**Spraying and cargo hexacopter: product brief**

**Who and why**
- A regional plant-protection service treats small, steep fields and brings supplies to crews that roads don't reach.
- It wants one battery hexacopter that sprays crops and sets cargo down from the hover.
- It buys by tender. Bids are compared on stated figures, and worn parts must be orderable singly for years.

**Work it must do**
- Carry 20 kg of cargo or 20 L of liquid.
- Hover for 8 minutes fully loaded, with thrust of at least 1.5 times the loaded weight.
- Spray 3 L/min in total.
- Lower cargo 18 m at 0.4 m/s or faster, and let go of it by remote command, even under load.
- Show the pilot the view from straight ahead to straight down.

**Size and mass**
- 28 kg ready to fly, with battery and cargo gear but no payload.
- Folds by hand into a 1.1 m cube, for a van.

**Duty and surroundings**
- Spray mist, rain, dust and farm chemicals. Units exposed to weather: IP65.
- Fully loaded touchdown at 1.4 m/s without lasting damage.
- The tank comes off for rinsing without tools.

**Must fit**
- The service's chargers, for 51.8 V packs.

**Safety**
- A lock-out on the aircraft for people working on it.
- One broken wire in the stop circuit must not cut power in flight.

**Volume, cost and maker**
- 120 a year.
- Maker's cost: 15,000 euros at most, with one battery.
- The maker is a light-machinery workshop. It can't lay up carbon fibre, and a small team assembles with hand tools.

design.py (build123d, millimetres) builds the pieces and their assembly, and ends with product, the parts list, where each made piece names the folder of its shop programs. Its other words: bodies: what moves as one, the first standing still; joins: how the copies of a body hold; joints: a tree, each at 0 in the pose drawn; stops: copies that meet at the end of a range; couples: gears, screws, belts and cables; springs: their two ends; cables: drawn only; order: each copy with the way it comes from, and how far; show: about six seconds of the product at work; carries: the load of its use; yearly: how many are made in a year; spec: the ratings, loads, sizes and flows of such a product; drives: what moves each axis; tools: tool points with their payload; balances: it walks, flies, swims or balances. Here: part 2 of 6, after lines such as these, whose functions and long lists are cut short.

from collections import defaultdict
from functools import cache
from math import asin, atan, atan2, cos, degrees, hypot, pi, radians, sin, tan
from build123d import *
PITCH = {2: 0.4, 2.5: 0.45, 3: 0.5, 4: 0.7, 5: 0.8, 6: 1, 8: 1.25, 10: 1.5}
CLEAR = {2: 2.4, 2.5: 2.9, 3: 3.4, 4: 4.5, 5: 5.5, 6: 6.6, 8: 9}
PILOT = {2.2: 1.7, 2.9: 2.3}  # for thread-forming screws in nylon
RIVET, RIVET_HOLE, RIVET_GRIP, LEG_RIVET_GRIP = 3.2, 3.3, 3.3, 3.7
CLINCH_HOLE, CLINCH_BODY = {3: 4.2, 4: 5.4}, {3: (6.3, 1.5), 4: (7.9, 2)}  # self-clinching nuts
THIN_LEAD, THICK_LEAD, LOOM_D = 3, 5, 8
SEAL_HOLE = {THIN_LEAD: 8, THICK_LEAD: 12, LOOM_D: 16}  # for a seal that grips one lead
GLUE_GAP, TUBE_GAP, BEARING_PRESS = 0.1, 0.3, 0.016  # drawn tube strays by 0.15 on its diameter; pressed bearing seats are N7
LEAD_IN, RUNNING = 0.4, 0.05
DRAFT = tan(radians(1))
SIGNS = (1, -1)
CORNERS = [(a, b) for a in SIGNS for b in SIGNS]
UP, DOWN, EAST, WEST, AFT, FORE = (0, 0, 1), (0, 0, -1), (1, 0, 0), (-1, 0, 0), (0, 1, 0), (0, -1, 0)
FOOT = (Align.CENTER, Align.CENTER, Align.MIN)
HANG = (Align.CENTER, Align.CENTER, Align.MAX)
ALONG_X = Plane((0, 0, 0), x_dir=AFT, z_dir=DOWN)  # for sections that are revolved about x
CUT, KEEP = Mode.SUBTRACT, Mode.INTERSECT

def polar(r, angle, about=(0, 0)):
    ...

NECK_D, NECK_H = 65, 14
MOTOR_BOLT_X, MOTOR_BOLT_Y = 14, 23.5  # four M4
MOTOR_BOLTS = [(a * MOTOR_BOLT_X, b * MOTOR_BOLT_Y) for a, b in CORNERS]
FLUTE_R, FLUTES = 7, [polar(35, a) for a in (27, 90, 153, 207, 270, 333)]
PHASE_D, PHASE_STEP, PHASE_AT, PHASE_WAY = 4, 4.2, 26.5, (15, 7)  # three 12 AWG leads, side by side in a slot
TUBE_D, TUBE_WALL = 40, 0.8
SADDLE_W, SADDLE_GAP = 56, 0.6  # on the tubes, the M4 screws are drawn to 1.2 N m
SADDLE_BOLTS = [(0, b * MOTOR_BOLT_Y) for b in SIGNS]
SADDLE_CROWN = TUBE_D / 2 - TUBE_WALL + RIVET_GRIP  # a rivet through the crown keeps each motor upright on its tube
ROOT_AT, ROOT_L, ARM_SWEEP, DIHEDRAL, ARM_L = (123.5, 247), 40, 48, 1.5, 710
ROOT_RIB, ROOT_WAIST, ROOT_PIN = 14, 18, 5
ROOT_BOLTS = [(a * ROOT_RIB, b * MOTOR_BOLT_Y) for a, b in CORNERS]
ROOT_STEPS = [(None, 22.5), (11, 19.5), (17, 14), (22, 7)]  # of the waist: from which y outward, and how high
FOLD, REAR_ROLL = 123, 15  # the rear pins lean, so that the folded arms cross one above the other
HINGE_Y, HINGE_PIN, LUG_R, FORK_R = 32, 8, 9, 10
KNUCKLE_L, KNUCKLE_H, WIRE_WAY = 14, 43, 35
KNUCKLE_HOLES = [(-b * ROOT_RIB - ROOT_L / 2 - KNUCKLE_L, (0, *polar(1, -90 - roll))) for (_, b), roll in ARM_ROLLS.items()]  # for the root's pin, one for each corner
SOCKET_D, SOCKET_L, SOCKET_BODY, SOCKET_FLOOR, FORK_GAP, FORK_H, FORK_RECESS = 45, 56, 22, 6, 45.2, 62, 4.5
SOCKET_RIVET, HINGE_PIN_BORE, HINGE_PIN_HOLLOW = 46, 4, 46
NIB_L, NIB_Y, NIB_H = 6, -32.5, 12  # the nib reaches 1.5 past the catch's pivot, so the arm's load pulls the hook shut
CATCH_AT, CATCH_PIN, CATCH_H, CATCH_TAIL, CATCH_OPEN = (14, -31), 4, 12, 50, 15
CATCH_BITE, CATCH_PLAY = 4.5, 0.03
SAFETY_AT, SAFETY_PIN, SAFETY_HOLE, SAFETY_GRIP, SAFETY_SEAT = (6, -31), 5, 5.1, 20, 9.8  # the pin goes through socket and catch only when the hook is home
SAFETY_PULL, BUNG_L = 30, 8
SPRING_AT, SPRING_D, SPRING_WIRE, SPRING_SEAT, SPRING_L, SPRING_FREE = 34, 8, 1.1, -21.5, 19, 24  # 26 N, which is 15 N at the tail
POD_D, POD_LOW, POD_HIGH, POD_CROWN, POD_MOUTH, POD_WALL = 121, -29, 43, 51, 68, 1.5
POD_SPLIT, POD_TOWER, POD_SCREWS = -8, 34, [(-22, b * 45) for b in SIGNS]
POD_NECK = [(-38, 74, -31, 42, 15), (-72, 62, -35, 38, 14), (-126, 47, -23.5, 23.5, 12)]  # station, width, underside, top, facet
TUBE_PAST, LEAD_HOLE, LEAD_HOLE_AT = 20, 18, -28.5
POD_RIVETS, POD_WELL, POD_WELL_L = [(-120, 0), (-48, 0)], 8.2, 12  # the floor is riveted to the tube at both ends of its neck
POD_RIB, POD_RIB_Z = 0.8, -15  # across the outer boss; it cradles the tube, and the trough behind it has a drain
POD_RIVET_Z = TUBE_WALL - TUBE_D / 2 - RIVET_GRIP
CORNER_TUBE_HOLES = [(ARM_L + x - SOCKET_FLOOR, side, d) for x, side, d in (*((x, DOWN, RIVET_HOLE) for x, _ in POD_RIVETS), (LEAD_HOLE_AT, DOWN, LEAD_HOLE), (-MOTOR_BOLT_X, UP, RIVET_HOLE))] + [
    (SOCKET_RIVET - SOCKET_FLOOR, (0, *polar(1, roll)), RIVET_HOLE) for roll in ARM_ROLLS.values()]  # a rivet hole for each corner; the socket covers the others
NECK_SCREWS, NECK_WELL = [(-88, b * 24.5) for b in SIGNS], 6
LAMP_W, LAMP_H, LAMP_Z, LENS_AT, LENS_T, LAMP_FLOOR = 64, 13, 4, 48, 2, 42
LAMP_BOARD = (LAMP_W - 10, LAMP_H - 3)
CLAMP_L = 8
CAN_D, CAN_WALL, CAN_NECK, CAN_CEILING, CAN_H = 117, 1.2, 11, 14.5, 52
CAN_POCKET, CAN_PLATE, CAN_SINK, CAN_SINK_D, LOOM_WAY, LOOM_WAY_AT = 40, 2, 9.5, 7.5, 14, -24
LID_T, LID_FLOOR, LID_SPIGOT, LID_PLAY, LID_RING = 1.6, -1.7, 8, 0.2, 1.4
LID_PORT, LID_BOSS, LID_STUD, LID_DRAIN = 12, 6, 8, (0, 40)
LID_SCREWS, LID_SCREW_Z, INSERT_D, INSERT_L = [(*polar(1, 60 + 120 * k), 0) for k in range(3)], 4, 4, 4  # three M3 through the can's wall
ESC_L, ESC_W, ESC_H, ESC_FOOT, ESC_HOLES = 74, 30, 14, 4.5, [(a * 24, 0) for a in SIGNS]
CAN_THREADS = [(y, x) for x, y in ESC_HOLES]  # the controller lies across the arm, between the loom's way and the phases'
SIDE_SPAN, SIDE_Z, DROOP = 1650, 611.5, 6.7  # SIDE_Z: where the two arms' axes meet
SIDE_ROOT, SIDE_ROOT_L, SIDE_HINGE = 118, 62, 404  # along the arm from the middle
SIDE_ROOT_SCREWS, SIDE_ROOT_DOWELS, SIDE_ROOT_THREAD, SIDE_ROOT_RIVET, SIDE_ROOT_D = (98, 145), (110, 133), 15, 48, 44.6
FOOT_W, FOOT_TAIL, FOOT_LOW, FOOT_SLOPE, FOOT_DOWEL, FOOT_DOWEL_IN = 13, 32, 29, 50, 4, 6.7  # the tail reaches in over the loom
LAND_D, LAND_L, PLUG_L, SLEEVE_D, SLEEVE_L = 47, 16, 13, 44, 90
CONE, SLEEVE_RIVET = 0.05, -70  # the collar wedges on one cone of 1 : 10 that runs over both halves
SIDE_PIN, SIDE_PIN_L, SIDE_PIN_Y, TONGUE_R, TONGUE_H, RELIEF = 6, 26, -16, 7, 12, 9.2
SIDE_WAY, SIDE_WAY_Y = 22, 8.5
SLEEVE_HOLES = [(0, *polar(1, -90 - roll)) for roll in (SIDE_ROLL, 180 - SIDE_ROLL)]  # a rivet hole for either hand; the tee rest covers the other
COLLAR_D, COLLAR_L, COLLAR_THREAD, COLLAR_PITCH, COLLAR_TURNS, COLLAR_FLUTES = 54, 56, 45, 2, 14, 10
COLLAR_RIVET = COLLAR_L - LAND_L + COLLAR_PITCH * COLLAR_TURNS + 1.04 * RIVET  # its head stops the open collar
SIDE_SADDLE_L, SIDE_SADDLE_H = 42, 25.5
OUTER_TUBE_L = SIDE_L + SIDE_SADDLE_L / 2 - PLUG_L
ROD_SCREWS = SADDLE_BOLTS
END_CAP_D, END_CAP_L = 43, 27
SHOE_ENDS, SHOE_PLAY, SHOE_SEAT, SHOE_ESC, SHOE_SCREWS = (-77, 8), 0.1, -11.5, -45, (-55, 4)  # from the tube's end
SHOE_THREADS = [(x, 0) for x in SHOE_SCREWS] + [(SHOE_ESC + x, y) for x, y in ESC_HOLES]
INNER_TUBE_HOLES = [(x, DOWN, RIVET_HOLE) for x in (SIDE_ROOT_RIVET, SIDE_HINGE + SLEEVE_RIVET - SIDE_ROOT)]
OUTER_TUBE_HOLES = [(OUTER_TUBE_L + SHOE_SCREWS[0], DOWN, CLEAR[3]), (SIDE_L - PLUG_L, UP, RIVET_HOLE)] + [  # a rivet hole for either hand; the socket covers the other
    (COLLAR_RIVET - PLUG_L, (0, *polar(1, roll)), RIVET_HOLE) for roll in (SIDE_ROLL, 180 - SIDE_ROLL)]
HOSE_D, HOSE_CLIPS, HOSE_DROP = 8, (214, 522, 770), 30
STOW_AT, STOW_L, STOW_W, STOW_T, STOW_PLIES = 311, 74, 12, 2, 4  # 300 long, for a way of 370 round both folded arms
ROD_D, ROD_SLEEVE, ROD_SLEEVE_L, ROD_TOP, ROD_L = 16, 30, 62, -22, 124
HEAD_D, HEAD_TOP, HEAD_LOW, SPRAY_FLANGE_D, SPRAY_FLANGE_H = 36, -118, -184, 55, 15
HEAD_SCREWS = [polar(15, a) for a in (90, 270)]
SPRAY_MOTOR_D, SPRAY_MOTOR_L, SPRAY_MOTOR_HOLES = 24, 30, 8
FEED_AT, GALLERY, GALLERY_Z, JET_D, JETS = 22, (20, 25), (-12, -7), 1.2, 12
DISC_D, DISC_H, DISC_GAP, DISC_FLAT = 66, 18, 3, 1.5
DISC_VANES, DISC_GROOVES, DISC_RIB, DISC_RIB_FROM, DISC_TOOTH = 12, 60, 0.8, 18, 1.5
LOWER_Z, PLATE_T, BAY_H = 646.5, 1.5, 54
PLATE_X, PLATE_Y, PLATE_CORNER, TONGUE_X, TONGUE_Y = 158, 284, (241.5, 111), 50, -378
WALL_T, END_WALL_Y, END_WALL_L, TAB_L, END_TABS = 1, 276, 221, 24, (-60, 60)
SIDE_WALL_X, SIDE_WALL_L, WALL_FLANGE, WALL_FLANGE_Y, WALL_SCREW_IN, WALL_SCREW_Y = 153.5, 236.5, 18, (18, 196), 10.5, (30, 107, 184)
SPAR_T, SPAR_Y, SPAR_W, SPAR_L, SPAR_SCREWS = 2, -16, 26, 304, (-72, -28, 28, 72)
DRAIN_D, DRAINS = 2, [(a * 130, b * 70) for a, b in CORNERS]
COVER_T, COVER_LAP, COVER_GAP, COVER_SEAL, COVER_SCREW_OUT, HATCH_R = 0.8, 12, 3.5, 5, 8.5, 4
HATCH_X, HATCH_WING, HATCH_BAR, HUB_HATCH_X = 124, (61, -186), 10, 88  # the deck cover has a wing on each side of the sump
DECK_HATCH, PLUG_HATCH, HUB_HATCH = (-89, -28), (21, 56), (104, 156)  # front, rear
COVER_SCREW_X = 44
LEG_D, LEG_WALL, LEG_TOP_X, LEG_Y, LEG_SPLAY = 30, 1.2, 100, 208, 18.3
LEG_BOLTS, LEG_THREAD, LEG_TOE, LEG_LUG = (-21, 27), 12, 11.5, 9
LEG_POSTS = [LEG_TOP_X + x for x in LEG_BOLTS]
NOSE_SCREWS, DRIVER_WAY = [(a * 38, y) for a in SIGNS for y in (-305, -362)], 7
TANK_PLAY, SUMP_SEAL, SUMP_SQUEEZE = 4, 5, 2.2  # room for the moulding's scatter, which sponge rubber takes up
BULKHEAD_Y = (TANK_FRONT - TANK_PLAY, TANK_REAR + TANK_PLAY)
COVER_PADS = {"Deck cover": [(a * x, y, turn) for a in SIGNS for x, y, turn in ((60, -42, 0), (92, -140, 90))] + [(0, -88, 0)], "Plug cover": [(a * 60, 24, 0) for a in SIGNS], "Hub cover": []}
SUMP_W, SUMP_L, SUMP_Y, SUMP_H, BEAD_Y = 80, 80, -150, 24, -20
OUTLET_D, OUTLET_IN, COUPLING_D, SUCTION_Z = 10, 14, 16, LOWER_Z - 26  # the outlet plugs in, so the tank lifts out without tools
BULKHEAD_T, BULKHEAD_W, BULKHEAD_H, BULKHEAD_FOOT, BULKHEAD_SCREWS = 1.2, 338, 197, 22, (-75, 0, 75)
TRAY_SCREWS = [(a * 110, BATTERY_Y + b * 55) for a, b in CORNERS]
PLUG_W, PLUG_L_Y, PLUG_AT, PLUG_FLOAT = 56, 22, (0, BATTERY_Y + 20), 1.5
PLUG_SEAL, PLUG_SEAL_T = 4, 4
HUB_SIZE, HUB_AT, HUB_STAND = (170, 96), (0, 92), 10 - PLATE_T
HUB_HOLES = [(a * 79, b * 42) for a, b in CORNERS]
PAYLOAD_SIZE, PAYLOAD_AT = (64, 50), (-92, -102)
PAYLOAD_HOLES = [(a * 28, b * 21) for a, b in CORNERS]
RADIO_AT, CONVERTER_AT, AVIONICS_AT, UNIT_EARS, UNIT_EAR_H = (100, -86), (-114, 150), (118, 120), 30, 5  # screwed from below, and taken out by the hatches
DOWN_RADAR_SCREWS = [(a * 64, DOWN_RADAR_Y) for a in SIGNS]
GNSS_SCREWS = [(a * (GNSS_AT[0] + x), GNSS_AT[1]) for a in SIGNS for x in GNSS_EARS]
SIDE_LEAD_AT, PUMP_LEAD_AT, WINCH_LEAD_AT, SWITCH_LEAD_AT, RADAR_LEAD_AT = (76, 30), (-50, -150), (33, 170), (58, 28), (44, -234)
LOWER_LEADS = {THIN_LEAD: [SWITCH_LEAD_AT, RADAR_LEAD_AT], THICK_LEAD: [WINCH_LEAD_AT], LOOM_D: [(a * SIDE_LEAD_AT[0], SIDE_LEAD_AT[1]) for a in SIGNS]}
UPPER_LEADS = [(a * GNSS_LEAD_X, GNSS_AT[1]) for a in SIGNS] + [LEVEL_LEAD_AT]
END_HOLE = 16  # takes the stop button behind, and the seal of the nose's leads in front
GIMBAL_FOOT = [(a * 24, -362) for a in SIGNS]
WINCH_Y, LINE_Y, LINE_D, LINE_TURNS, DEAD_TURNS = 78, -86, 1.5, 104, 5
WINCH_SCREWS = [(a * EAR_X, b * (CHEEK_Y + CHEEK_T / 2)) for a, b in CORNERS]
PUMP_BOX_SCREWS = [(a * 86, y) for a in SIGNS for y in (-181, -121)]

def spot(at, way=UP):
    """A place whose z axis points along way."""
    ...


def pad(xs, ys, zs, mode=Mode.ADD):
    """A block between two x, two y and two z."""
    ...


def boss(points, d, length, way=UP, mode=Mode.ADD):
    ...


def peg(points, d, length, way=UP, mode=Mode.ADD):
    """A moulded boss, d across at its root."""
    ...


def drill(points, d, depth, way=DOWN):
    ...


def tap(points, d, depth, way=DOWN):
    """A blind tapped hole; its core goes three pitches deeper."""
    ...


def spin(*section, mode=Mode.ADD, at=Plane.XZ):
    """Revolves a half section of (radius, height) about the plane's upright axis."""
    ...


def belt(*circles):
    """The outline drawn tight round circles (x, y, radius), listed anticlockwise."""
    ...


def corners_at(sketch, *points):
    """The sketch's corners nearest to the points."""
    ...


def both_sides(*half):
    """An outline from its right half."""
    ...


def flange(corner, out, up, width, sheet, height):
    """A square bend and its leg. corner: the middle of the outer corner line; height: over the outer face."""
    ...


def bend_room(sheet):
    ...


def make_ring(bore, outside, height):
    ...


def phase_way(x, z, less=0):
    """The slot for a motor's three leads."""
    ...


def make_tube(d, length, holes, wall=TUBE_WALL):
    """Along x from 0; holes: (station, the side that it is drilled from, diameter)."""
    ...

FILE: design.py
def make_saddle(length, height, bolts, hole, lean=0, notch=None, threads=(), notch_r=4.5, rivet=False):
    """Half of a tube clamp, its bore along x. The seat on top leans by lean about y, and the bolts stand square to it."""
    seat = Rot(0, lean, 0)
    inward = Vector(-sin(radians(lean)), 0, -cos(radians(lean)))
    with BuildPart() as saddle:
        with BuildSketch(Plane.YZ):
            with Locations((0, SADDLE_GAP / 2)):
                Rectangle(SADDLE_W, height + 10, align=(Align.CENTER, Align.MIN))
            Circle(TUBE_D / 2, mode=CUT)
            if notch:
                with Locations((0, notch)):
                    RectangleRounded(36, 40, notch_r, align=(Align.CENTER, Align.MIN), mode=CUT)
        extrude(amount=length / 2, both=True)
        split(bisect_by=Plane(seat * Pos(0, 0, height)), keep=Keep.BOTTOM)
        drill([(seat * Pos(x, y, height)).position for x, y in bolts], hole, height + 5, inward)
        if threads:
            tap([(seat * Pos(x, y, height)).position for x, y in threads], 3, 8, inward)
        if rivet:
            drill([(0, 0, notch)], RIVET_HOLE, notch)
    return saddle.part


def make_root_saddle():
    """Two ribs, which the bolts squeeze, and a waist between them. The lower saddle carries the pin that clocks the knuckle and keeps it in."""
    seat = Rot(0, DIHEDRAL, 0)
    with BuildPart() as saddle:
        add(make_saddle(ROOT_L, BAY_H / 2, ROOT_BOLTS, 5.2, DIHEDRAL))
        for start, height in ROOT_STEPS:
            with BuildSketch(Plane(seat * Pos(0, 0, height))):
                with Locations(*([(0, b * (start + SADDLE_W)) for b in SIGNS] if start else [(0, 0)])):
                    RectangleRounded(ROOT_WAIST, 2 * SADDLE_W, 4.2)
            extrude(amount=BAY_H, mode=CUT)
        drill([(a * ROOT_RIB, 0, BAY_H) for a in SIGNS], ROOT_PIN - 0.02, BAY_H)
    return saddle.part


def make_upper_saddle():
    return make_saddle(CLAMP_L, POD_HIGH, SADDLE_BOLTS, CLEAR[4], notch=SADDLE_CROWN, rivet=True)


def make_lower_saddle():
    return make_saddle(CLAMP_L, -POD_LOW, SADDLE_BOLTS, CLEAR[4], notch=23.5)


# ---------------------------------------------------------------- corner arm

def make_corner_tube():
    return make_tube(TUBE_D, ARM_L + TUBE_PAST - SOCKET_FLOOR, CORNER_TUBE_HOLES)


def make_tube_bush():
    """Lines the tube's lead hole; its flange lies under the tube, on z = 0."""
    r = (LEAD_HOLE - GLUE_GAP) / 2
    with BuildPart() as bush:
        spin((r - 0.5, -1.2), (r + 0.9, -1.2), (r + 0.9, 0), (r, 0), (r, 4), (r - 0.6, 4), (r - 1.2, 3), (r - 1.2, -0.5))
    return bush.part


def make_knuckle():
    side, half = SOCKET_D / 2, KNUCKLE_H / 2
    nose = Vector(0, HINGE_Y) + Vector(11, side - HINGE_Y + 2.5).rotate(Axis.Z, FOLD)  # the folded socket stops on it
    with BuildPart() as knuckle:
        with BuildSketch() as plan:
            add(belt((0, HINGE_Y, LUG_R), (nose.X, nose.Y, 2.5), (3 - KNUCKLE_L, HINGE_Y, 3), (3 - KNUCKLE_L, side + 3.5, 3)))
            Polygon((-KNUCKLE_L, HINGE_Y), (-KNUCKLE_L, -side), (-NIB_L, -side), (-NIB_L, NIB_Y), (0, NIB_Y), (0, HINGE_Y), align=None)
            fillet(corners_at(plan, (0, HINGE_Y - LUG_R)), 4.2)
        extrude(amount=half, both=True)
        with BuildSketch(Plane.YZ) as end:
            Polygon((60, half), (9 - side, half), (-side, half - 9), (-side, NIB_H / 2), (NIB_Y, NIB_H / 2), (NIB_Y, -NIB_H / 2), (-side, -NIB_H / 2), (-side, 9 - half), (9 - side, -half), (60, -half), align=None)
            fillet(corners_at(end, (-side, NIB_H / 2), (-side, -NIB_H / 2)), 5.2)
            with Locations((side + 30, 0)):
                RectangleRounded(60, 22, 5.5, mode=CUT)
        extrude(amount=30, both=True, mode=KEEP)
        boss([(-KNUCKLE_L, 0, 0)], TUBE_D, ROOT_L + 1, WEST)
        drill([(0, 0, 0)], WIRE_WAY, KNUCKLE_L + ROOT_L + 1, WEST)
        drill([(0, HINGE_Y, half)], HINGE_PIN + 2, KNUCKLE_H)  # H7 for the bushes
        for x, way in KNUCKLE_HOLES:
            drill([(x, 0, 0)], ROOT_PIN + RUNNING, TUBE_D, way)
    return knuckle.part


def make_arm_socket():
    side, (cx, cy), ear = SOCKET_D / 2, CATCH_AT, CATCH_H / 2 + 4.5
    rise = -cy - side - 4.2
    reach = (8.6 ** 2 - rise ** 2) ** 0.5  # of the fillet at the ear's foot
    with BuildPart() as socket:
        with BuildSketch() as plan:
            with Locations((0, HINGE_Y)):
                Circle(FORK_R)
            Polygon((0, HINGE_Y), (0, -side), (SOCKET_BODY, -side), (SOCKET_BODY, side + 1), polar(FORK_R, 44, (0, HINGE_Y)), align=None)
            add(belt((4.4, cy, 4.4), (cx, cy, 4.4)))
            Polygon((0, -side), (0, cy), CATCH_AT, (cx + 0.45 * reach, cy + 0.45 * rise), (cx + reach, cy + rise), (cx + reach, -side), align=None)
            with Locations((cx + reach, -side - 4.2)):
                Circle(4.2, mode=CUT)
            fillet(corners_at(plan, (0, HINGE_Y - FORK_R)), 4.2)
        extrude(amount=FORK_H / 2, both=True)
        with BuildSketch(Plane.YZ):
            add(belt((0, 0, side), (12, 4 - FORK_H / 2, 4), (60, 4 - FORK_H / 2, 4), (60, FORK_H / 2 - 4, 4), (12, FORK_H / 2 - 4, 4)))
            add(belt((cy - 3, ear - 2, 2), (cy - 3, 2 - ear, 2), (0, 0, side)))
        extrude(amount=30, both=True, mode=KEEP)
        boss([(SOCKET_BODY, 0, 0)], SOCKET_D, SOCKET_L - SOCKET_BODY, EAST)
        pad((-12, SOCKET_L), (side, 50), (-FORK_GAP / 2, FORK_GAP / 2), CUT)
        with BuildSketch(Plane.YZ.offset(FORK_RECESS)):
            with Locations((side + 14, 0)):
                RectangleRounded(40, FORK_GAP, 3.2)
        extrude(amount=-20, mode=CUT)
        pad((0, SOCKET_L), (-side, -50), (-CATCH_H / 2 - 0.1, CATCH_H / 2 + 0.1), CUT)
        drill([(SOCKET_L, 0, 0)], TUBE_D + TUBE_GAP, SOCKET_L - SOCKET_FLOOR, WEST)
        drill([(SOCKET_L, 0, 0)], WIRE_WAY, SOCKET_L, WEST)
        drill([(SOCKET_RIVET, 0, 0)], RIVET_HOLE, side, AFT)
        drill([(0, HINGE_Y, FORK_H / 2)], HINGE_PIN + 0.03, FORK_H)
        drill([(cx, cy, FORK_H / 2)], CATCH_PIN - 0.02, FORK_H)
        drill([(*SAFETY_AT, FORK_H / 2)], SAFETY_HOLE, FORK_H)
        for way in (UP, DOWN):
            drill([(*SAFETY_AT, way[2] * SAFETY_SEAT)], 9, FORK_H, way)
        drill([(SPRING_AT, SPRING_SEAT, 0)], SPRING_D + 1, 5, FORE)
    return socket.part


def make_hinge_pin():
    r, end = HINGE_PIN / 2 - 0.01, -FORK_H - 3
    with BuildPart() as pin:
        spin((0, 2.5), (6, 2.5), (7, 1.5), (7, 0), (r, 0), (r, -FORK_H - 0.05), (3, -FORK_H - 0.05), (3, -FORK_H - 0.85), (r, -FORK_H - 0.85), (r, end + 0.6), (r - 0.6, end), (0, end))  # groove for DIN 6799 6
        drill([(0, 0, end)], HINGE_PIN_BORE, HINGE_PIN_HOLLOW, UP)
    return pin.part


def make_catch():
    """About its pivot. The hook rides up over the knuckle's nib as the arm is shut, and drops in behind it, past centre.
    The heel rests on the socket; with the arm folded, it keeps the slope in the nib's way and the spring in its seats."""
    hook, nib, tail = -NIB_L - CATCH_PLAY - CATCH_AT[0], NIB_Y - CATCH_AT[1], CATCH_TAIL - CATCH_AT[0]
    heel, tip, spine, back, toe = -SOCKET_D / 2 - CATCH_AT[1], nib + CATCH_BITE, nib - 2.8, -11, -12.8
    press = (heel - tail * sin(radians(CATCH_OPEN))) / cos(radians(CATCH_OPEN))  # the tail meets the socket when fully open
    with BuildPart() as catch:
        with BuildSketch() as outline:
            Polygon((hook, tip), (hook - 1, tip), (hook - 7.5, tip - 6), (hook - 7.5, -7), (hook - 2, back), (tail - 2, back), (tail, back + 2), (tail, press), (8, -1.8), (2, 4.5),
                    (toe + 4, heel), (toe + 1.2, heel), (toe, 0), (toe, spine), (hook, spine), align=None)
            fillet(corners_at(outline, (hook, spine), (toe, spine), (8, -1.8)), 2.2)
        extrude(amount=CATCH_H / 2, both=True)
        drill([(0, 0, CATCH_H)], CATCH_PIN + RUNNING, 2 * CATCH_H)
        drill([(SAFETY_AT[0] - CATCH_AT[0], SAFETY_AT[1] - CATCH_AT[1], CATCH_H)], SAFETY_HOLE, 2 * CATCH_H)
        drill([(SPRING_AT - CATCH_AT[0], SPRING_SEAT - SPRING_L - CATCH_AT[1], 0)], SPRING_D + 1, 12, AFT)
    return catch.part


def make_safety_pin():
    """A detent pin; its shoulder lies on z = 0. Its sprung ball is drawn pressed in, and its ring as one with it."""
    r, tip = SAFETY_PIN / 2, -SAFETY_GRIP - 6
    with BuildPart() as pin:
        spin((0, tip), (r - 0.75, tip), (r, tip + 0.75), (r, 0), (4, 0), (4, 2), (r, 2), (r, 10), (0, 10))
        with Locations((0, 0, 17.5)):
            Torus(10.25, 0.75, rotation=(90, 0, 0))
    return pin.part


def make_knuckle_bung():
    """Sealed into the knuckle's inner end, round the loom and an antenna's lead."""
    with BuildPart() as bung:
        boss([(0, 0, 0)], WIRE_WAY - GLUE_GAP, BUNG_L, EAST)
        drill([(0, 0, 0)], LOOM_D, BUNG_L, EAST)
        drill([(0, 0, 9)], 2.5, BUNG_L, EAST)
    return bung.part


def make_catch_spring():
    return make_ring(SPRING_D - 2 * SPRING_WIRE, SPRING_D, SPRING_L)


def pod_neck(inset):
    """Faceted, and widest where the two halves meet."""
    sections = []
    for x, width, low, high, facet in POD_NECK:
        w, low, high, cut = width / 2 - inset, low + inset, high - inset, facet - 0.6 * inset
        side = [(w - DRAFT * abs(z - POD_SPLIT), z) for z in (low + cut, POD_SPLIT, high - cut)]
        with BuildSketch(Plane.YZ.offset(x), mode=Mode.PRIVATE) as section:
            Polygon(*both_sides((w - cut, low), *side, (w - cut, high)), align=None)
        sections.append(section.sketch.faces()[0])
    return sections


def lamp_plane(hand):
    """The lamp looks straight ahead or astern, whichever way the arm is swept."""
    turn = hand * (90 - ARM_SWEEP)
    return Plane((0, 0, LAMP_Z), x_dir=(*polar(1, turn + 90), 0), z_dir=(*polar(1, turn), 0))


def pod_form(inset):
    r, low, high, end = POD_D / 2 - inset, POD_LOW + inset, POD_HIGH - inset, POD_NECK[-1][0] + inset
    foot, head = (r - DRAFT * abs(z - POD_SPLIT) for z in (low, high))
    with BuildPart(mode=Mode.PRIVATE) as form:
        spin((0, low), (foot - 2.5 + inset / 2, low), (foot, low + 2.5 - inset / 2), (r, POD_SPLIT), (head, high - 0.5), (head - 1, high + 0.5), (head - 10.5, high + 1),
             (POD_MOUTH / 2, POD_CROWN - inset), (0, POD_CROWN - inset))
        loft(pod_neck(inset), ruled=True)
        with BuildSketch(Plane.XZ):
            Polygon((end, POD_SPLIT), (end + 40 * DRAFT, POD_SPLIT + 40), (end - 9, 0), (end + 40 * DRAFT, POD_SPLIT - 40), align=None)
        extrude(amount=40, both=True, mode=CUT)
    return form.part


def lamp_window(play):
    """The lamp's housing, as it stands in the pod's wall."""
    with BuildSketch(mode=Mode.PRIVATE) as window:
        with Locations((0, POD_SPLIT - LAMP_Z - play)):
            Rectangle(LAMP_W + 8 + 2 * play, LAMP_H / 2 + 4.5 + LAMP_Z - POD_SPLIT + 2 * play, align=(Align.CENTER, Align.MIN))
        fillet(window.vertices().group_by(Axis.Y)[-1], LAMP_H / 2 + 4.5 + play)
    return window.sketch


def pod_half(keep):
    """Either half, with its mouth and its notch for the tube."""
    r = TUBE_D / 2 + 0.2
    with BuildPart(mode=Mode.PRIVATE) as half:
        add(pod_form(0))
        add(pod_form(POD_WALL), mode=CUT)
        split(bisect_by=Plane.XY.offset(POD_SPLIT), keep=keep)
        drill([(0, 0, 60)], POD_MOUTH, 100)
        drill([(-100, 0, 0)], 2 * r, 30, WEST)
        if keep == Keep.TOP:
            with BuildSketch(Plane.YZ.offset(-130)):
                Polygon(*both_sides((r + 0.2, POD_SPLIT), (r, 0)), align=None)
            extrude(amount=30, mode=CUT)
    return half.part


def neck_pillars(width, start, end, taper):
    """Round each of the neck's screws and out through the wall, drawn from one height to another."""
    with BuildPart(mode=Mode.PRIVATE) as pillars:
        with BuildSketch(Plane.XY.offset(start)):
            for x, y in NECK_SCREWS:
                with Locations((x, 1.4 * y)):
                    SlotCenterToCenter(0.8 * abs(y), width, rotation=90)
        extrude(amount=end - start, taper=taper)
    return pillars.part


def make_pod_shell(hand):
    with BuildPart() as shell:
        add(neck_pillars(4.4, POD_SPLIT, POD_HIGH, -0.6))
        add(pod_form(POD_WALL / 3), mode=KEEP)
        add(pod_half(Keep.TOP))
        extrude(lamp_plane(hand).offset(LAMP_FLOOR - 6) * lamp_window(GLUE_GAP), 30, mode=CUT)
        peg(on(POD_SCREWS, POD_HIGH), 6, POD_HIGH - POD_TOWER, DOWN)
        drill(on(POD_SCREWS, POD_TOWER), PILOT[2.9], POD_HIGH - POD_TOWER - 0.5, UP)
        drill(on(NECK_SCREWS, POD_SPLIT), PILOT[2.2], 6, UP)
    return shell.part


def pod_wells():
    """The hollows of the floor's two screw towers, of its rivets, and of the screws in its neck."""
    with BuildPart(mode=Mode.PRIVATE) as wells:
        peg(on(POD_SCREWS, POD_LOW), 8.4, POD_TOWER - POD_LOW - 2)
        peg(on(POD_RIVETS, POD_RIVET_Z - POD_WELL_L), POD_WELL, POD_WELL_L)
        add(neck_pillars(NECK_WELL, POD_LOW - 6, POD_SPLIT - 1.5, 1))
    return wells.part


def make_pod_floor():
    root = POD_RIVET_Z - POD_WELL_L
    with BuildPart() as floor:
        with BuildSketch(Plane.XY.offset(POD_RIB_Z)):
            with Locations(POD_RIVETS[-1]):
                Rectangle(POD_RIB, POD_D)
        extrude(amount=root - POD_RIB_Z, taper=-0.5)
        peg(on(POD_RIVETS, root), POD_WELL + 2.7, POD_RIB_Z - root)
        drill([(0, 0, 0)], TUBE_D + 0.2, ARM_L, WEST)
        add(neck_pillars(NECK_WELL + 2.6, POD_LOW - 6, POD_SPLIT, 1))
        add(pod_form(POD_WALL / 3), mode=KEEP)
        add(pod_half(Keep.BOTTOM))
        peg(on(POD_SCREWS, POD_LOW + 1), 11, POD_TOWER - POD_LOW - 1)
        add(pod_wells(), mode=CUT)
        drill(on(POD_SCREWS, POD_TOWER), CLEAR[3], 2)
        drill(on(NECK_SCREWS, POD_SPLIT), CLEAR[2], 1.5)
        drill(on(POD_RIVETS, 0), RIVET_HOLE, 40)
        drill([(POD_NECK[1][0], 0, 0)], DRAIN_D, 40)
    return floor.part


def make_lamp_housing():
    """It looks along z, from the pod's axis."""
    with BuildPart(mode=Mode.PRIVATE) as bezel:
        with BuildSketch(Plane.XY.offset(LAMP_FLOOR)):
            SlotOverall(LAMP_W + 7.6, LAMP_H + 8.6)
        extrude(amount=30)
        boss([(0, -20, 0)], POD_D + 2, 40, AFT, KEEP)
    with BuildPart() as housing:
        extrude(Plane.XY.offset(LAMP_FLOOR - 1.2) * lamp_window(0), 30)
        boss([(0, -20, 0)], POD_D, 40, AFT, KEEP)
        add(bezel.part)
        for depth, less in ((LENS_AT, 0), (LAMP_FLOOR, 2)):
            with BuildSketch(Plane.XY.offset(depth)):
                SlotOverall(LAMP_W - less, LAMP_H - less)
            extrude(amount=30, mode=CUT)
        pad((-5, 5), (-2, 5), (0, LAMP_FLOOR), CUT)
    return housing.part


def make_pod_shell_left():
    return make_pod_shell(1)


def make_pod_shell_right():
    return make_pod_shell(-1)


def make_lamp_lens():
    with BuildPart() as lens:
        with BuildSketch():
            SlotOverall(LAMP_W - 0.5, LAMP_H - 0.5)
        extrude(amount=LENS_T)
    return lens.part


def make_lamp_board():
    with BuildPart() as board:
        with BuildSketch():
            RectangleRounded(*LAMP_BOARD, 2)
        extrude(amount=1.6)
    return board.part


def make_controller_can():
    """Hangs from z = 0. The controller lies flat on its ceiling, over the sunk heads of the motor's screws, and its wall sheds the heat in the rotor's wash."""
    r, bore = CAN_D / 2, CAN_D / 2 - CAN_WALL
    with BuildPart() as can:
        spin((0, CAN_PLATE - CAN_CEILING), (CAN_POCKET / 2, CAN_PLATE - CAN_CEILING), (CAN_POCKET / 2, 0), (NECK_D / 2, 0), (NECK_D / 2, -CAN_NECK), (NECK_D / 2 + 2.2, 1.3 - CAN_CEILING),
             (r - 1.3, 1.3 - CAN_CEILING), (r, -CAN_CEILING), (r, -CAN_H), (bore + LEAD_IN, -CAN_H), (bore, LEAD_IN - CAN_H), (bore, -CAN_CEILING - 1), (bore - 1, -CAN_CEILING), (0, -CAN_CEILING))
        drill(on(FLUTES, 0), 2 * FLUTE_R, CAN_NECK)
        drill(on(MOTOR_BOLTS, 0), CLEAR[4], CAN_CEILING)
        drill(on(MOTOR_BOLTS, -CAN_CEILING), CAN_SINK_D, CAN_SINK, UP)
        drill(on(CAN_THREADS, 0), 3, CAN_CEILING)
        drill([(LOOM_WAY_AT, 0, 0)], LOOM_WAY, CAN_CEILING)
        extrude(phase_way(PHASE_AT, 0), -CAN_CEILING, mode=CUT)
        for way in LID_SCREWS:
            drill([Vector(0, 0, LID_SCREW_Z - CAN_H) + Vector(way) * (bore - 1)], CLEAR[3], 4, way)
    return can.part


def lid_screws(r):
    """Places at a radius, on the axes of the lid's screws."""
    return [spot(Vector(0, 0, LID_SCREW_Z) + Vector(way) * r, way) for way in LID_SCREWS]


def make_can_lid():
    """Its spigot slides into the can, and three screws hold it there."""
    r, spigot, floor, low = CAN_D / 2, CAN_D / 2 - CAN_WALL - LID_PLAY, LID_FLOOR, -LID_T - 1.4
    with BuildPart() as lid:
        for way in LID_SCREWS:
            with BuildSketch(Plane((0, 0, floor), x_dir=way, z_dir=UP)):
                with Locations((spigot - 3.5, 0)):
                    Rectangle(6, 8)
            extrude(amount=LID_SPIGOT - floor)
        spin(((LID_PORT + 0.3) / 2, -LID_BOSS), (10, -LID_BOSS), (10, low), (r - 6, low), (r, -LID_T), (r, 0), (spigot, 0), (spigot, LID_SPIGOT - 0.6), (spigot - 0.6, LID_SPIGOT),
             (spigot - LID_RING, LID_SPIGOT), (spigot - LID_RING, 0), (spigot - LID_RING - 4, floor), ((LID_PORT + 0.3) / 2, floor))
        with Locations(*lid_screws(spigot)):
            Cylinder(INSERT_D / 2, 8, align=HANG, mode=CUT)
        drill([(*LID_DRAIN, 0)], 2, LID_BOSS)
    return lid.part


def make_controller():
    """Potted. Its flat base plate lies on z = 0, with heat paste, and it hangs below. The supply goes in at one end, and the phases leave at the other."""
    with BuildPart() as esc:
        pad((-ESC_L / 2, ESC_L / 2), (-ESC_W / 2, ESC_W / 2), (0, -ESC_H))
        drill(on(ESC_HOLES, 0), CLEAR[3], ESC_H)
        drill(on(ESC_HOLES, -ESC_FOOT), 6.5, ESC_H)
    return esc.part


def make_radio_antenna():
    with BuildPart() as antenna:
        spin((0, LID_STUD), (LID_PORT / 2, LID_STUD), (LID_PORT / 2, 0), (33, 0), (33, -5), (17, -7), (15, -12), (6, -13), (6, -23), (4, -25), (0, -25))
    return antenna.part


def make_breather():
    with BuildPart() as vent:
        spin((0, LID_STUD), (LID_PORT / 2, LID_STUD), (LID_PORT / 2, 0), (9, 0), (9, -4), (5, -7), (0, -7))
    return vent.part


# ---------------------------------------------------------------- side arm

def side_foot(x=0, z=0):
    """A place on a side root's foot, which lies level under the lower plate; x is taken from the aircraft's middle."""
    return Pos(-SIDE_ROOT, 0, 0) * Rot(0, -DROOP, 0) * Pos(x, 0, LOWER_Z - SIDE_Z + z)

def make_side_root():
    """Its bore runs along x from 0; the foot leans by the droop. Two screws take the lift, and two dowels a push fore or aft."""
    inward = -Plane(side_foot()).z_dir
    with BuildPart() as root:
        with BuildSketch(Plane.YZ) as end:
            Circle(SIDE_ROOT_D / 2)
            Rectangle(FOOT_W, 70, align=(Align.CENTER, Align.MIN))
            fillet([v for v in end.vertices() if 10 < v.Y < 30], 6.5)
            Circle((TUBE_D + TUBE_GAP) / 2, mode=CUT)
        extrude(amount=SIDE_ROOT_L)
        pad((-FOOT_TAIL, 0), (-FOOT_W / 2, FOOT_W / 2), (FOOT_LOW, 70))
        split(bisect_by=Plane(side_foot()), keep=Keep.BOTTOM)
        split(bisect_by=Plane(side_foot(PLATE_X) * Rot(0, FOOT_SLOPE, 0)), keep=Keep.BOTTOM)
        tap([side_foot(x).position for x in SIDE_ROOT_SCREWS], 6, SIDE_ROOT_THREAD, inward)
        drill([side_foot(x).position for x in SIDE_ROOT_DOWELS], FOOT_DOWEL - 0.02, FOOT_DOWEL_IN + 1, inward)
        drill([(SIDE_ROOT_RIVET, 0, 0)], RIVET_HOLE, 30)
    return root.part


def make_inner_tube():
    return make_tube(TUBE_D, SIDE_HINGE - PLUG_L - SIDE_ROOT, INNER_TUBE_HOLES)


def make_outer_tube():
    return make_tube(TUBE_D, OUTER_TUBE_L, OUTER_TUBE_HOLES)


def hinge_end(out, levels):
    """The face of a side hinge half whose lugs point along out; levels: the heights between which they lie."""
    edge, inner = -LAND_D / 2, SIDE_PIN_Y + 12
    with BuildSketch(Plane.YZ, mode=Mode.PRIVATE) as face:
        Circle(LAND_D)
        for low, high in levels:
            Polygon((edge, low), (SIDE_PIN_Y + TONGUE_R, low), (SIDE_PIN_Y + TONGUE_R, high), (edge, high), align=None, mode=CUT)
    extrude(face.sketch, TONGUE_R + 1, dir=(out, 0, 0), mode=CUT)
    gaps = [(-40, levels[0][0]), (levels[0][1], 40)] if len(levels) == 1 else [(levels[0][1], levels[1][0])]
    with BuildSketch(Plane.YZ, mode=Mode.PRIVATE) as relief:
        for low, high in gaps:
            with Locations((inner - 20, (low + high) / 2)):
                RectangleRounded(40, high - low, 3.2)
    extrude(relief.sketch, RELIEF, dir=(-out, 0, 0), mode=CUT)
    with BuildSketch(Plane.XY, mode=Mode.PRIVATE) as tip:
        with Locations((out * 10, SIDE_PIN_Y)):
            Rectangle(20, 20)
        with Locations((0, SIDE_PIN_Y - 0.5)):
            RectangleRounded(2 * TONGUE_R, 2 * TONGUE_R + 1, 3.5, mode=CUT)
    extrude(tip.sketch, LAND_D, both=True, mode=CUT)
    drill([(-PLUG_L - 1, SIDE_WAY_Y, 0)], SIDE_WAY, 2 * PLUG_L + 2, EAST)


def land(x):
    """A point on the cone that both halves of a side hinge share."""
    return LAND_D / 2 - CONE * x, x


def make_inner_socket():
    r, bore = LAND_D / 2, (TUBE_D + TUBE_GAP) / 2
    with BuildPart() as socket:
        spin((0, TONGUE_R), land(TONGUE_R), land(-LAND_L - 1), (SLEEVE_D / 2, -LAND_L - 1), (SLEEVE_D / 2, -SLEEVE_L), (bore + LEAD_IN, -SLEEVE_L), (bore, LEAD_IN - SLEEVE_L),
             (bore, -PLUG_L), (0, -PLUG_L), at=ALONG_X)
        hinge_end(1, [(-TONGUE_H / 2, TONGUE_H / 2)])
        drill([(0, SIDE_PIN_Y, r)], SIDE_PIN, LAND_D)  # the spring pin is tight in it, and its friction keeps the arm folded
        for way in SLEEVE_HOLES:
            drill([(SLEEVE_RIVET, 0, 0)], RIVET_HOLE, r, way)
    return socket.part


def make_outer_socket():
    r, bore, thread, end = LAND_D / 2, (TUBE_D + TUBE_GAP) / 2, COLLAR_THREAD / 2, COLLAR_RIVET + 6
    root, half = thread - 0.65 * COLLAR_PITCH, TONGUE_H / 2 + 0.1
    with BuildPart() as socket:
        spin((0, -TONGUE_R), land(-TONGUE_R), land(LAND_L), (root, LAND_L), (root, LAND_L + 4), (thread, LAND_L + 4), (thread, end - 1), (thread - 1, end),
             (bore + LEAD_IN, end), (bore, end - LEAD_IN), (bore, PLUG_L), (0, PLUG_L), at=ALONG_X)
        hinge_end(-1, [(-r, -half), (half, r)])
        drill([(0, SIDE_PIN_Y, r)], SIDE_PIN - 0.02, LAND_D)
        drill([(COLLAR_RIVET, 0, 0)], RIVET_HOLE, r, AFT)
    return socket.part


def make_spring_pin():
    """Coiled, as it sits in its holes."""
    r = SIDE_PIN / 2
    with BuildPart() as pin:
        spin((r - 1.1, 0), (r - 0.3, 0), (r, 1.2), (r, SIDE_PIN_L - 1.2), (r - 0.3, SIDE_PIN_L), (r - 1.1, SIDE_PIN_L))
    return pin.part


def make_lock_collar():
    """Along z. Screwed home, it spans the hinge and wedges on both its halves."""
    r, end = COLLAR_D / 2, COLLAR_L - LAND_L
    with BuildPart() as collar:
        spin(land(-LAND_L), (r - 1, -LAND_L), (r, 1 - LAND_L), (r, end - 16), (r - 2.5, end), (COLLAR_THREAD / 2, end), land((LAND_D - COLLAR_THREAD) / 2 / CONE))
        drill([(*polar(r + 4.7, 360 * k / COLLAR_FLUTES), end) for k in range(COLLAR_FLUTES)], 13, COLLAR_L - 12)
    return collar.part


def make_tee_rest():
    """Sleeve on the inner socket, with a tee and a bow. The folded blades rest on them."""
    bore = SLEEVE_D / 2 + GLUE_GAP
    with BuildPart() as rest:
        spin((0, -LAND_L - 1), (25.5, -LAND_L - 1), (25.5, -33), (24, -34), (24, -58), (23.5, -59), (23.5, -SLEEVE_L + 4), (0, -SLEEVE_L + 4), at=ALONG_X)
        with BuildSketch(Plane.XZ):  # the tee ends short of the blade tips
            add(belt((-58, 37, 2.2), (20, 46, 2.2)))
            add(belt((-29, 24, 2.2), (-42, 38.5, 2.2)))
            add(belt((-21, 24, 2.2), (-12, 42, 2.2)))
        extrude(amount=5, both=True)
        with BuildSketch(Plane.XZ):
            with Locations((-71, 16)):
                Circle(16.5)
                Circle(13.5, mode=CUT)
        extrude(amount=3, both=True)
        drill([(0, 0, 0)], 2 * bore, SLEEVE_L + 10, WEST)
        drill([(SLEEVE_RIVET, 0, 0)], 7.5, 30)
    return rest.part


def make_stow_strap():
    """Fast round the inner tube, and lying on it in plies under a keeper. Folded, both corner arms cross the tube here; it is stretched round them, and its end hooked on the stud."""
    r, t, step = TUBE_D / 2, STOW_T, STOW_T + 0.4
    ends, top = (-STOW_W - STOW_L, -STOW_W), r + t + (STOW_PLIES - 1) * step
    with BuildPart() as strap:
        with BuildSketch(Plane.XZ):
            for k in range(STOW_PLIES):
                with Locations((sum(ends) / 2, r + t / 2 + k * step)):
                    Rectangle(STOW_L, t)
            for k in range(STOW_PLIES - 1):
                x, z, out = ends[k % 2], r + (t + step) / 2 + k * step, 1 if k % 2 else -1
                with BuildLine():
                    CenterArc((x, z), step / 2, -90 * out, 180)
                trace(line_width=t)
        extrude(amount=STOW_W / 2, both=True)
        boss([(0, 0, 0)], TUBE_D + 2 * t, STOW_W, WEST)
        boss([(-4, 0, r)], 6, t + 5)
        with BuildSketch(Plane.YZ.offset(sum(ends) / 2)):
            keeper = add(belt((0, 0, r), (STOW_W / 2 - 1, top - 1.2, 1), (1 - STOW_W / 2, top - 1.2, 1)))
            offset(amount=1)
            add(keeper, mode=CUT)
        extrude(amount=3, both=True)
        drill([(0, 0, 0)], TUBE_D, STOW_W, WEST)
    return strap.part


def make_side_saddle():
    return make_saddle(SIDE_SADDLE_L, SIDE_SADDLE_H, MOTOR_BOLTS, CLEAR[4], -DROOP, SADDLE_CROWN, ROD_SCREWS, 8.2, rivet=True)


def make_controller_shoe():
    """Screwed down on the tube's floor with heat paste; it leads the controller's heat into the tube, in the rotor's wash."""
    start, end = SHOE_ENDS
    with BuildPart() as shoe:
        boss([(start, 0, 0)], TUBE_D - 2 * (TUBE_WALL + SHOE_PLAY), end - start, EAST)
        pad(SHOE_ENDS, (-30, 30), (SHOE_SEAT + SHOE_PLAY, 30), CUT)
        drill(on(SHOE_THREADS, 0), 3, TUBE_D)
    return shoe.part


def make_end_cap():
    """Closes the tube at x = 0, and is screwed to the shoe's end."""
    r, bore = END_CAP_D / 2, TUBE_D / 2 - TUBE_WALL
    plug = bore - 0.15
    with BuildPart() as cap:
        spin((plug - 2, -6), (plug - 0.5, -6), (plug, -5), (plug, 0), (r, 0), (r, END_CAP_L - 9), (r - 2, END_CAP_L - 3.5), (r - 7, END_CAP_L), (0, END_CAP_L), (0, END_CAP_L - 2),
             (r - 7, END_CAP_L - 2), (bore, END_CAP_L - 9), (bore, 3), (plug - 2, 2), at=ALONG_X)
        with BuildSketch(Plane.YZ.offset(-6)):
            Circle(bore)
            with Locations((0, SHOE_SEAT + 0.3)):
                Rectangle(TUBE_D, TUBE_D, align=(Align.CENTER, Align.MIN), mode=CUT)
        extrude(amount=10, mode=CUT)
        pad((0, PHASE_WAY[1]), (-PHASE_WAY[0] / 2, PHASE_WAY[0] / 2), (0, r), CUT)  # the phase leads leave between cap and tube
        drill([(12, 0, 0)], 5, 30)
        drill([(SHOE_SCREWS[1], 0, 0)], CLEAR[3], 30)
    return cap.part


def make_hose_clip():
    with BuildPart() as clip:
        with BuildSketch(Plane.YZ):
            Circle(TUBE_D / 2 + 0.8)
            add(belt((0, -HOSE_DROP, HOSE_D / 2 + 2.5), (0, -TUBE_D / 2 + 2, 5)))
            Circle(TUBE_D / 2, mode=CUT)
            with Locations((0, -HOSE_DROP)):
                Circle(HOSE_D / 2 + 0.3, mode=CUT)
        extrude(amount=6, both=True)
        boss([(0, -8, -TUBE_D / 2 - 2.8)], 4.6, 16, AFT)  # the screw that draws it shut
    return clip.part


# ---------------------------------------------------------------- spray rod

def make_rod_socket():
    with BuildPart() as socket:
        with BuildSketch():
            add(belt((0, -MOTOR_BOLT_Y, 4.5), (0, 0, ROD_SLEEVE / 2)))
            add(belt((0, MOTOR_BOLT_Y, 4.5), (0, 0, ROD_SLEEVE / 2)))
        extrude(amount=-4)
        spin((0, -4), (ROD_SLEEVE / 2 - 2, -4), (ROD_SLEEVE / 2 - 2, -12), (ROD_SLEEVE / 2, -14), (ROD_SLEEVE / 2, 4 - ROD_SLEEVE_L), (ROD_SLEEVE / 2 - 4, -ROD_SLEEVE_L), (0, -ROD_SLEEVE_L))
        drill([(0, 0, ROD_TOP)], ROD_D + 0.2, ROD_SLEEVE_L)
        drill([(0, 0, 0)], ROD_D - 3, ROD_SLEEVE_L)
        drill([(x, y, 0) for x, y in ROD_SCREWS], CLEAR[3], 4)
    return socket.part


def make_spray_rod():
    return make_tube(ROD_D, ROD_L, [])


def make_spray_head():
    r = HEAD_D / 2
    with BuildPart() as head:
        spin((0, HEAD_TOP), (ROD_D / 2 + 3, HEAD_TOP), (r - 2, HEAD_TOP - 14), (r - 2, HEAD_TOP - 32), (r, HEAD_TOP - 36), (r, HEAD_LOW), (0, HEAD_LOW))
        with BuildSketch(Plane.XZ):  # ears that guide the hose and the lead
            for a in SIGNS:
                Polygon((0, HEAD_TOP - 3), (a * 21, HEAD_TOP - 3), (a * 26, HEAD_TOP - 14), (a * 26, HEAD_TOP - 30), (a * 22, HEAD_TOP - 34), (0, HEAD_TOP - 34), align=None)
        extrude(amount=6, both=True)
        drill([(a * 20, 0, HEAD_TOP) for a in SIGNS], HOSE_D + 0.5, HEAD_TOP - HEAD_LOW)
        drill([(0, 0, HEAD_TOP)], ROD_D + 0.2, HEAD_TOP - ROD_TOP + ROD_L)
        drill([(0, 0, HEAD_LOW)], SPRAY_MOTOR_D + 1, SPRAY_MOTOR_L + 2, UP)
        drill([(0, 0, HEAD_LOW + SPRAY_MOTOR_L - 6)], 6, r, EAST)
        boss([(x, y, HEAD_LOW) for x, y in HEAD_SCREWS], 6, 12)
        drill([(x, y, HEAD_LOW) for x, y in HEAD_SCREWS], PILOT[2.2], 9, UP)
    return head.part


def make_spray_flange():
    """The hose feeds a ring gallery, whose jets spread the liquid evenly round the disc. A plug opposite the hose opens it for flushing."""
    r, low, (inner, outer), (floor, roof) = SPRAY_FLANGE_D / 2, -SPRAY_FLANGE_H, GALLERY, GALLERY_Z
    with BuildPart() as plate:
        spin((4, 0), (r - 1, 0), (r, -1), (r, low + 3), (r - 3, low), (18.5, low), (18.5, -3), (4, -3))
        spin((inner, floor), (outer, floor), (outer, roof), (inner, roof), mode=CUT)
        drill([(x, y, 0) for x, y in HEAD_SCREWS] + [(a * SPRAY_MOTOR_HOLES, 0, 0) for a in SIGNS], CLEAR[2], 3)
        drill([(a * FEED_AT, 0, 0) for a in SIGNS], 5 - PITCH[5], -roof + 1)  # printed at the core size, and tapped M5
        drill([(*polar(inner + 1, 360 * (k + 0.5) / JETS), floor) for k in range(JETS)], JET_D, floor - low)
    return plate.part


def make_spray_motor():
    with BuildPart() as motor:
        spin((2.6, -2), (3.9, -2), (3.9, 0), (SPRAY_MOTOR_D / 2, 0), (SPRAY_MOTOR_D / 2, SPRAY_MOTOR_L), (0, SPRAY_MOTOR_L), (0, 20), (2.6, 20))
        drill([(a * SPRAY_MOTOR_HOLES, 0, 0) for a in SIGNS], 2, 5, UP)
    return motor.part


def make_spray_shaft():
    seat = -SPRAY_FLANGE_H - DISC_GAP - 4
    with BuildPart() as shaft:
        spin((0, 19.9), (2.55, 19.9), (2.55, -3), (3.5, -3), (3.5, seat), (2, seat), (2, seat - 12.5), (0, seat - 12.5))
        pad((DISC_FLAT, 3), (-3, 3), (seat, seat - 13), CUT)
    return shaft.part


def make_spray_disc():
    """Hangs from z = 0. The jets fall between radial ribs; each groove spins its share off a tooth of the rim, as a fine thread. Radial vanes carry the splash ring."""
    r, floor = DISC_D / 2, 2 - DISC_H
    root = r - DISC_TOOTH
    with BuildPart() as disc:
        with BuildSketch(Plane.XY.offset(-DISC_H)):
            Polygon(*(polar(r if k % 2 else root, 180 * k / DISC_GROOVES) for k in range(2 * DISC_GROOVES)), align=None)
            Circle(6, mode=CUT)
        extrude(amount=2)
        spin((2.1, -4), (7, -4), (10, floor + 4), (16, floor), (6, floor), (6, -10), (2.1, -10))
        pad((DISC_FLAT + 0.15, 3), (-2, 2), (-4, -10))  # keys on the shaft's flat
        spin((r - 7, 0), (r - 3, 0), (r - 1.5, -2), (r - 1.5, -5), (r - 7, -3))
        with BuildSketch(Plane.XY.offset(floor)):
            with PolarLocations((DISC_RIB_FROM + root - 0.3) / 2, DISC_GROOVES):
                Rectangle(root - 0.3 - DISC_RIB_FROM, DISC_RIB)
        extrude(amount=1.2)
        with Locations((0, 0, floor)), PolarLocations(r - 4.5, DISC_VANES):
            Box(4.4, 1.4, -floor - 2.5, align=FOOT)
    return disc.part


def make_barb_fitting():
    with BuildPart() as fitting:
        spin((1.4, -6), (2.5, -6), (2.5, 0), (3.8, 0), (3.8, 5), (2.9, 5), (2.9, 8), (3.4, 8), (2.9, 11.5), (3.4, 11.5), (2.7, 15), (1.4, 15))
    return fitting.part


# ---------------------------------------------------------------- centre frame

def root_bolts():
    places = [Vector(ROOT_AT) + Vector(x, y).rotate(Axis.Z, ARM_SWEEP) for x, y in ROOT_BOLTS]
    return [(a * p.X, b * p.Y) for a, b in CORNERS for p in places]


def leg_bolts(post):
    """Over the leg beams' inner posts (0) or outer posts (1)."""
    return [(a * LEG_POSTS[post], b * LEG_Y) for a, b in CORNERS]


def toe_screws():
    return [(x, y + b * LEG_TOE) for x, y in leg_bolts(0) for b in SIGNS]


def side_bolts():
    return [(a * x, 0) for a in SIGNS for x in SIDE_ROOT_SCREWS]


def side_dowels():
    return [(a * x, 0) for a in SIGNS for x in SIDE_ROOT_DOWELS]


def wall_screws():
    return [(a * (SIDE_WALL_X - WALL_SCREW_IN), b * y) for a, b in CORNERS for y in WALL_SCREW_Y]


def on(points, z, about=(0, 0)):
    return [(about[0] + x, about[1] + y, z) for x, y in points]


def bulkhead_screws():
    return [(x, y) for x in BULKHEAD_SCREWS for y in (BULKHEAD_Y[0] - BULKHEAD_FOOT + 7, BULKHEAD_Y[1] + BULKHEAD_FOOT - 7)]


def unit_screws():
    return [(RADIO_AT[0] + a * UNIT_EARS, RADIO_AT[1]) for a in SIGNS] + [(x, y + b * UNIT_EARS) for x, y in (CONVERTER_AT, AVIONICS_AT) for b in SIGNS]


def hatch_fields(cover):
    """The rectangles that a cover spans, each between two x and two y."""
    wings = [(sorted((a * HATCH_WING[0], a * HATCH_X)), (HATCH_WING[1], DECK_HATCH[1])) for a in SIGNS]
    return {"Deck cover": [((-HATCH_X, HATCH_X), DECK_HATCH), *wings], "Plug cover": [((-HATCH_X, HATCH_X), PLUG_HATCH)], "Hub cover": [((-HUB_HATCH_X, HUB_HATCH_X), HUB_HATCH)]}[cover]


def cover_screws(cover):
    ((_, x), (front, rear)), out = hatch_fields(cover)[0], COVER_SCREW_OUT
    if cover != "Deck cover":
        return both_sides((COVER_SCREW_X, front - out), (x + out, (front + rear) / 2), (COVER_SCREW_X, rear + out))
    inner, tip = HATCH_WING[0] - out, HATCH_WING[1] + HATCH_R
    middle = (tip + rear - HATCH_R) / 2
    return both_sides((COVER_SCREW_X, rear + out), (x + out, rear - HATCH_R), (x + out, middle), (x + out, tip), (inner, tip), (inner, middle)) + [(0, front - out)]


def centre_plate(openings):
    """Outline, what goes through both plates, and openings (x, y, width, length, radius)."""
    y, x = PLATE_CORNER
    with BuildSketch(mode=Mode.PRIVATE) as plate:
        Polygon(*both_sides((TONGUE_X, TONGUE_Y), (TONGUE_X + 12, -PLATE_Y), (x, -PLATE_Y), (PLATE_X, -y), (PLATE_X, y), (x, PLATE_Y)), align=None)
        fillet(plate.vertices(), 6)
        with Locations(*((t, b * END_WALL_Y) for b in SIGNS for t in END_TABS)):
            Rectangle(TAB_L + 0.4, WALL_T + 1, mode=CUT)
        for points, d in ((wall_screws(), 4), (root_bolts() + leg_bolts(1), 5), (side_bolts(), 6)):
            with Locations(*points):
                Circle(CLEAR[d] / 2, mode=CUT)
        for x, y, width, length, r in openings:
            with Locations((x, y)):
                RectangleRounded(width, length, r, mode=CUT)
    return plate.sketch


def make_lower_plate():
    """The bay's floor is closed, but for four small drains."""
    t = PLATE_T
    with BuildPart() as plate:
        extrude(centre_plate([(0, -334, 44, 60, 10)]), t)
        drill(on(WINCH_SCREWS, t, (0, WINCH_Y)), CLINCH_HOLE[4], t)
        drill(on(toe_screws(), t), CLEAR[5], t)
        drill(on(GIMBAL_FOOT, t), CLEAR[4], t)
        drill(on(NOSE_SCREWS + PUMP_BOX_SCREWS + unit_screws(), t), CLEAR[3], t)
        drill(on(side_dowels(), t), FOOT_DOWEL + 0.1, t)
        drill(on(HUB_HOLES, t, HUB_AT) + on(PAYLOAD_HOLES, t, PAYLOAD_AT) + on(DOWN_RADAR_SCREWS, t), CLINCH_HOLE[3], t)
        for lead, places in LOWER_LEADS.items():
            drill(on(places, t), SEAL_HOLE[lead], t)
        drill([(*PUMP_LEAD_AT, t)], END_HOLE, t)
        drill([(0, SUMP_Y, t)], COUPLING_D + 0.2, t)
        drill(on(DRAINS, t), DRAIN_D, t)
    return plate.part


def make_upper_plate():
    t, wing = PLATE_T, (HATCH_WING[1], DECK_HATCH[0] - HATCH_BAR)
    hatches = [hatch_fields(cover)[0] for cover in COVER_PADS] + [(xs, wing) for xs, _ in hatch_fields("Deck cover")[1:]]
    openings = [(0, SUMP_Y, SUMP_W + 2 * SUMP_SEAL, SUMP_L + 2 * SUMP_SEAL, 22 + SUMP_SEAL), (*PLUG_AT, PLUG_W + 2 * PLUG_FLOAT, PLUG_L_Y + 2 * PLUG_FLOAT, 2), (0, -316, 86, 44, 8)]
    with BuildPart() as plate:
        extrude(centre_plate(openings + [((x0 + x1) / 2, (y0 + y1) / 2, x1 - x0, y1 - y0, HATCH_R) for (x0, x1), (y0, y1) in hatches]), t)
        drill(on([(x, 0) for x in SPAR_SCREWS] + leg_bolts(0) + GIMBAL_FOOT, t), CLEAR[4], t)
        drill(on(bulkhead_screws() + TRAY_SCREWS + GNSS_SCREWS, t), CLINCH_HOLE[4], t)
        drill(on([at for cover in COVER_PADS for at in cover_screws(cover)], t), CLINCH_HOLE[3], t)
        drill([(a * (PLUG_W / 2 + 8), PLUG_AT[1], t) for a in SIGNS], CLEAR[3], t)
        drill(on(UPPER_LEADS, t), SEAL_HOLE[THIN_LEAD], t)
        drill(on(NOSE_SCREWS[1::2], t), DRIVER_WAY, t)
    return plate.part


def cover_outline(cover, lap):
    with BuildSketch(mode=Mode.PRIVATE) as outline:
        for (x0, x1), (y0, y1) in hatch_fields(cover):
            with Locations(((x0 + x1) / 2, (y0 + y1) / 2)):
                RectangleRounded(x1 - x0 + 2 * lap, y1 - y0 + 2 * lap, HATCH_R + lap)
    return outline.sketch


def make_cover(cover):
    with BuildPart() as sheet:
        extrude(cover_outline(cover, COVER_LAP), COVER_T)
        drill(on(cover_screws(cover), COVER_T), CLEAR[3], COVER_T)
    return sheet.part


def make_cover_seal(cover):
    """Stuck on the deck round a hatch, and drawn as its cover squeezes it."""
    with BuildPart() as seal:
        extrude(cover_outline(cover, 0.5 + COVER_SEAL), COVER_GAP)
        extrude(cover_outline(cover, 0.5), COVER_GAP, mode=CUT)
    return seal.part


def make_deck_cover():
    """Under the tank: over the flight controller, the radio and the payload board."""
    return make_cover("Deck cover")


def make_plug_cover():
    """Under the tank: over the hub board's front and side plugs."""
    return make_cover("Plug cover")


def make_hub_cover():
    """Under the battery tray: over the terminals, the fuses, the rear plugs and the converters."""
    return make_cover("Hub cover")


def make_plug_seal():
    """Stuck on the deck; the battery plug squeezes it by a quarter all round, and still floats."""
    with BuildPart() as seal:
        with BuildSketch():
            RectangleRounded(PLUG_W + 2 * PLUG_SEAL, PLUG_L_Y + 2 * PLUG_SEAL, 2 + PLUG_SEAL)
            RectangleRounded(PLUG_W - 2 * PLUG_FLOAT, PLUG_L_Y - 2 * PLUG_FLOAT, 0.5, mode=CUT)
        extrude(amount=PLUG_SEAL_T)
    return seal.part


def make_sump_seal():
    """Sponge rubber on the edge of the plate's opening. The sump squeezes it by 30 %, and it takes the tank's push fore, aft and sideways."""
    with BuildPart() as seal:
        for more, low, high, mode in ((SUMP_SEAL + 3, -8, 0, Mode.ADD), (SUMP_SEAL, 0, PLATE_T, Mode.ADD), (SUMP_SEAL + 3, PLATE_T, PLATE_T + 1.2, Mode.ADD), (-SUMP_SQUEEZE, -9, 4, CUT)):
            with BuildSketch(Plane.XY.offset(low)):
                RectangleRounded(SUMP_W + 2 * more, SUMP_L + 2 * more, 22 + more)
            extrude(amount=high - low, mode=mode)
    return seal.part


def make_side_wall():
    """A quarter of the frame's edge; screwed to both plates, it makes a box of them. Its outer face is x = 0.
    The walls reach the root saddles; their seams and the saddles' slits are closed with polyurethane sealant."""
    t, half, (start, end) = WALL_T, BAY_H / 2, WALL_FLANGE_Y
    with BuildPart() as wall:
        pad((-t, 0), (0.2, SIDE_WALL_L), (bend_room(t) - half, half - bend_room(t)))
        for ys in ((0.2, start - 1.5), (end + 1.5, SIDE_WALL_L)):
            pad((-t, 0), ys, (0.1 - half, half - 0.1))
        for out in (UP, DOWN):
            flange((0, (start + end) / 2, out[2] * half), out, WEST, end - start, t, WALL_FLANGE)
        drill([(-WALL_SCREW_IN, y, half) for y in WALL_SCREW_Y], CLINCH_HOLE[4], BAY_H)
    return wall.part


def make_end_wall():
    """Flat in xy; its tabs stand in the plates' slots."""
    with BuildPart() as wall:
        with BuildSketch():
            Rectangle(END_WALL_L, BAY_H)
            with Locations(*((x, 0) for x in END_TABS)):
                Rectangle(TAB_L, BAY_H + 2 * PLATE_T - 0.4)
            Circle(END_HOLE / 2 + 0.1, mode=CUT)
        extrude(amount=WALL_T)
    return wall.part
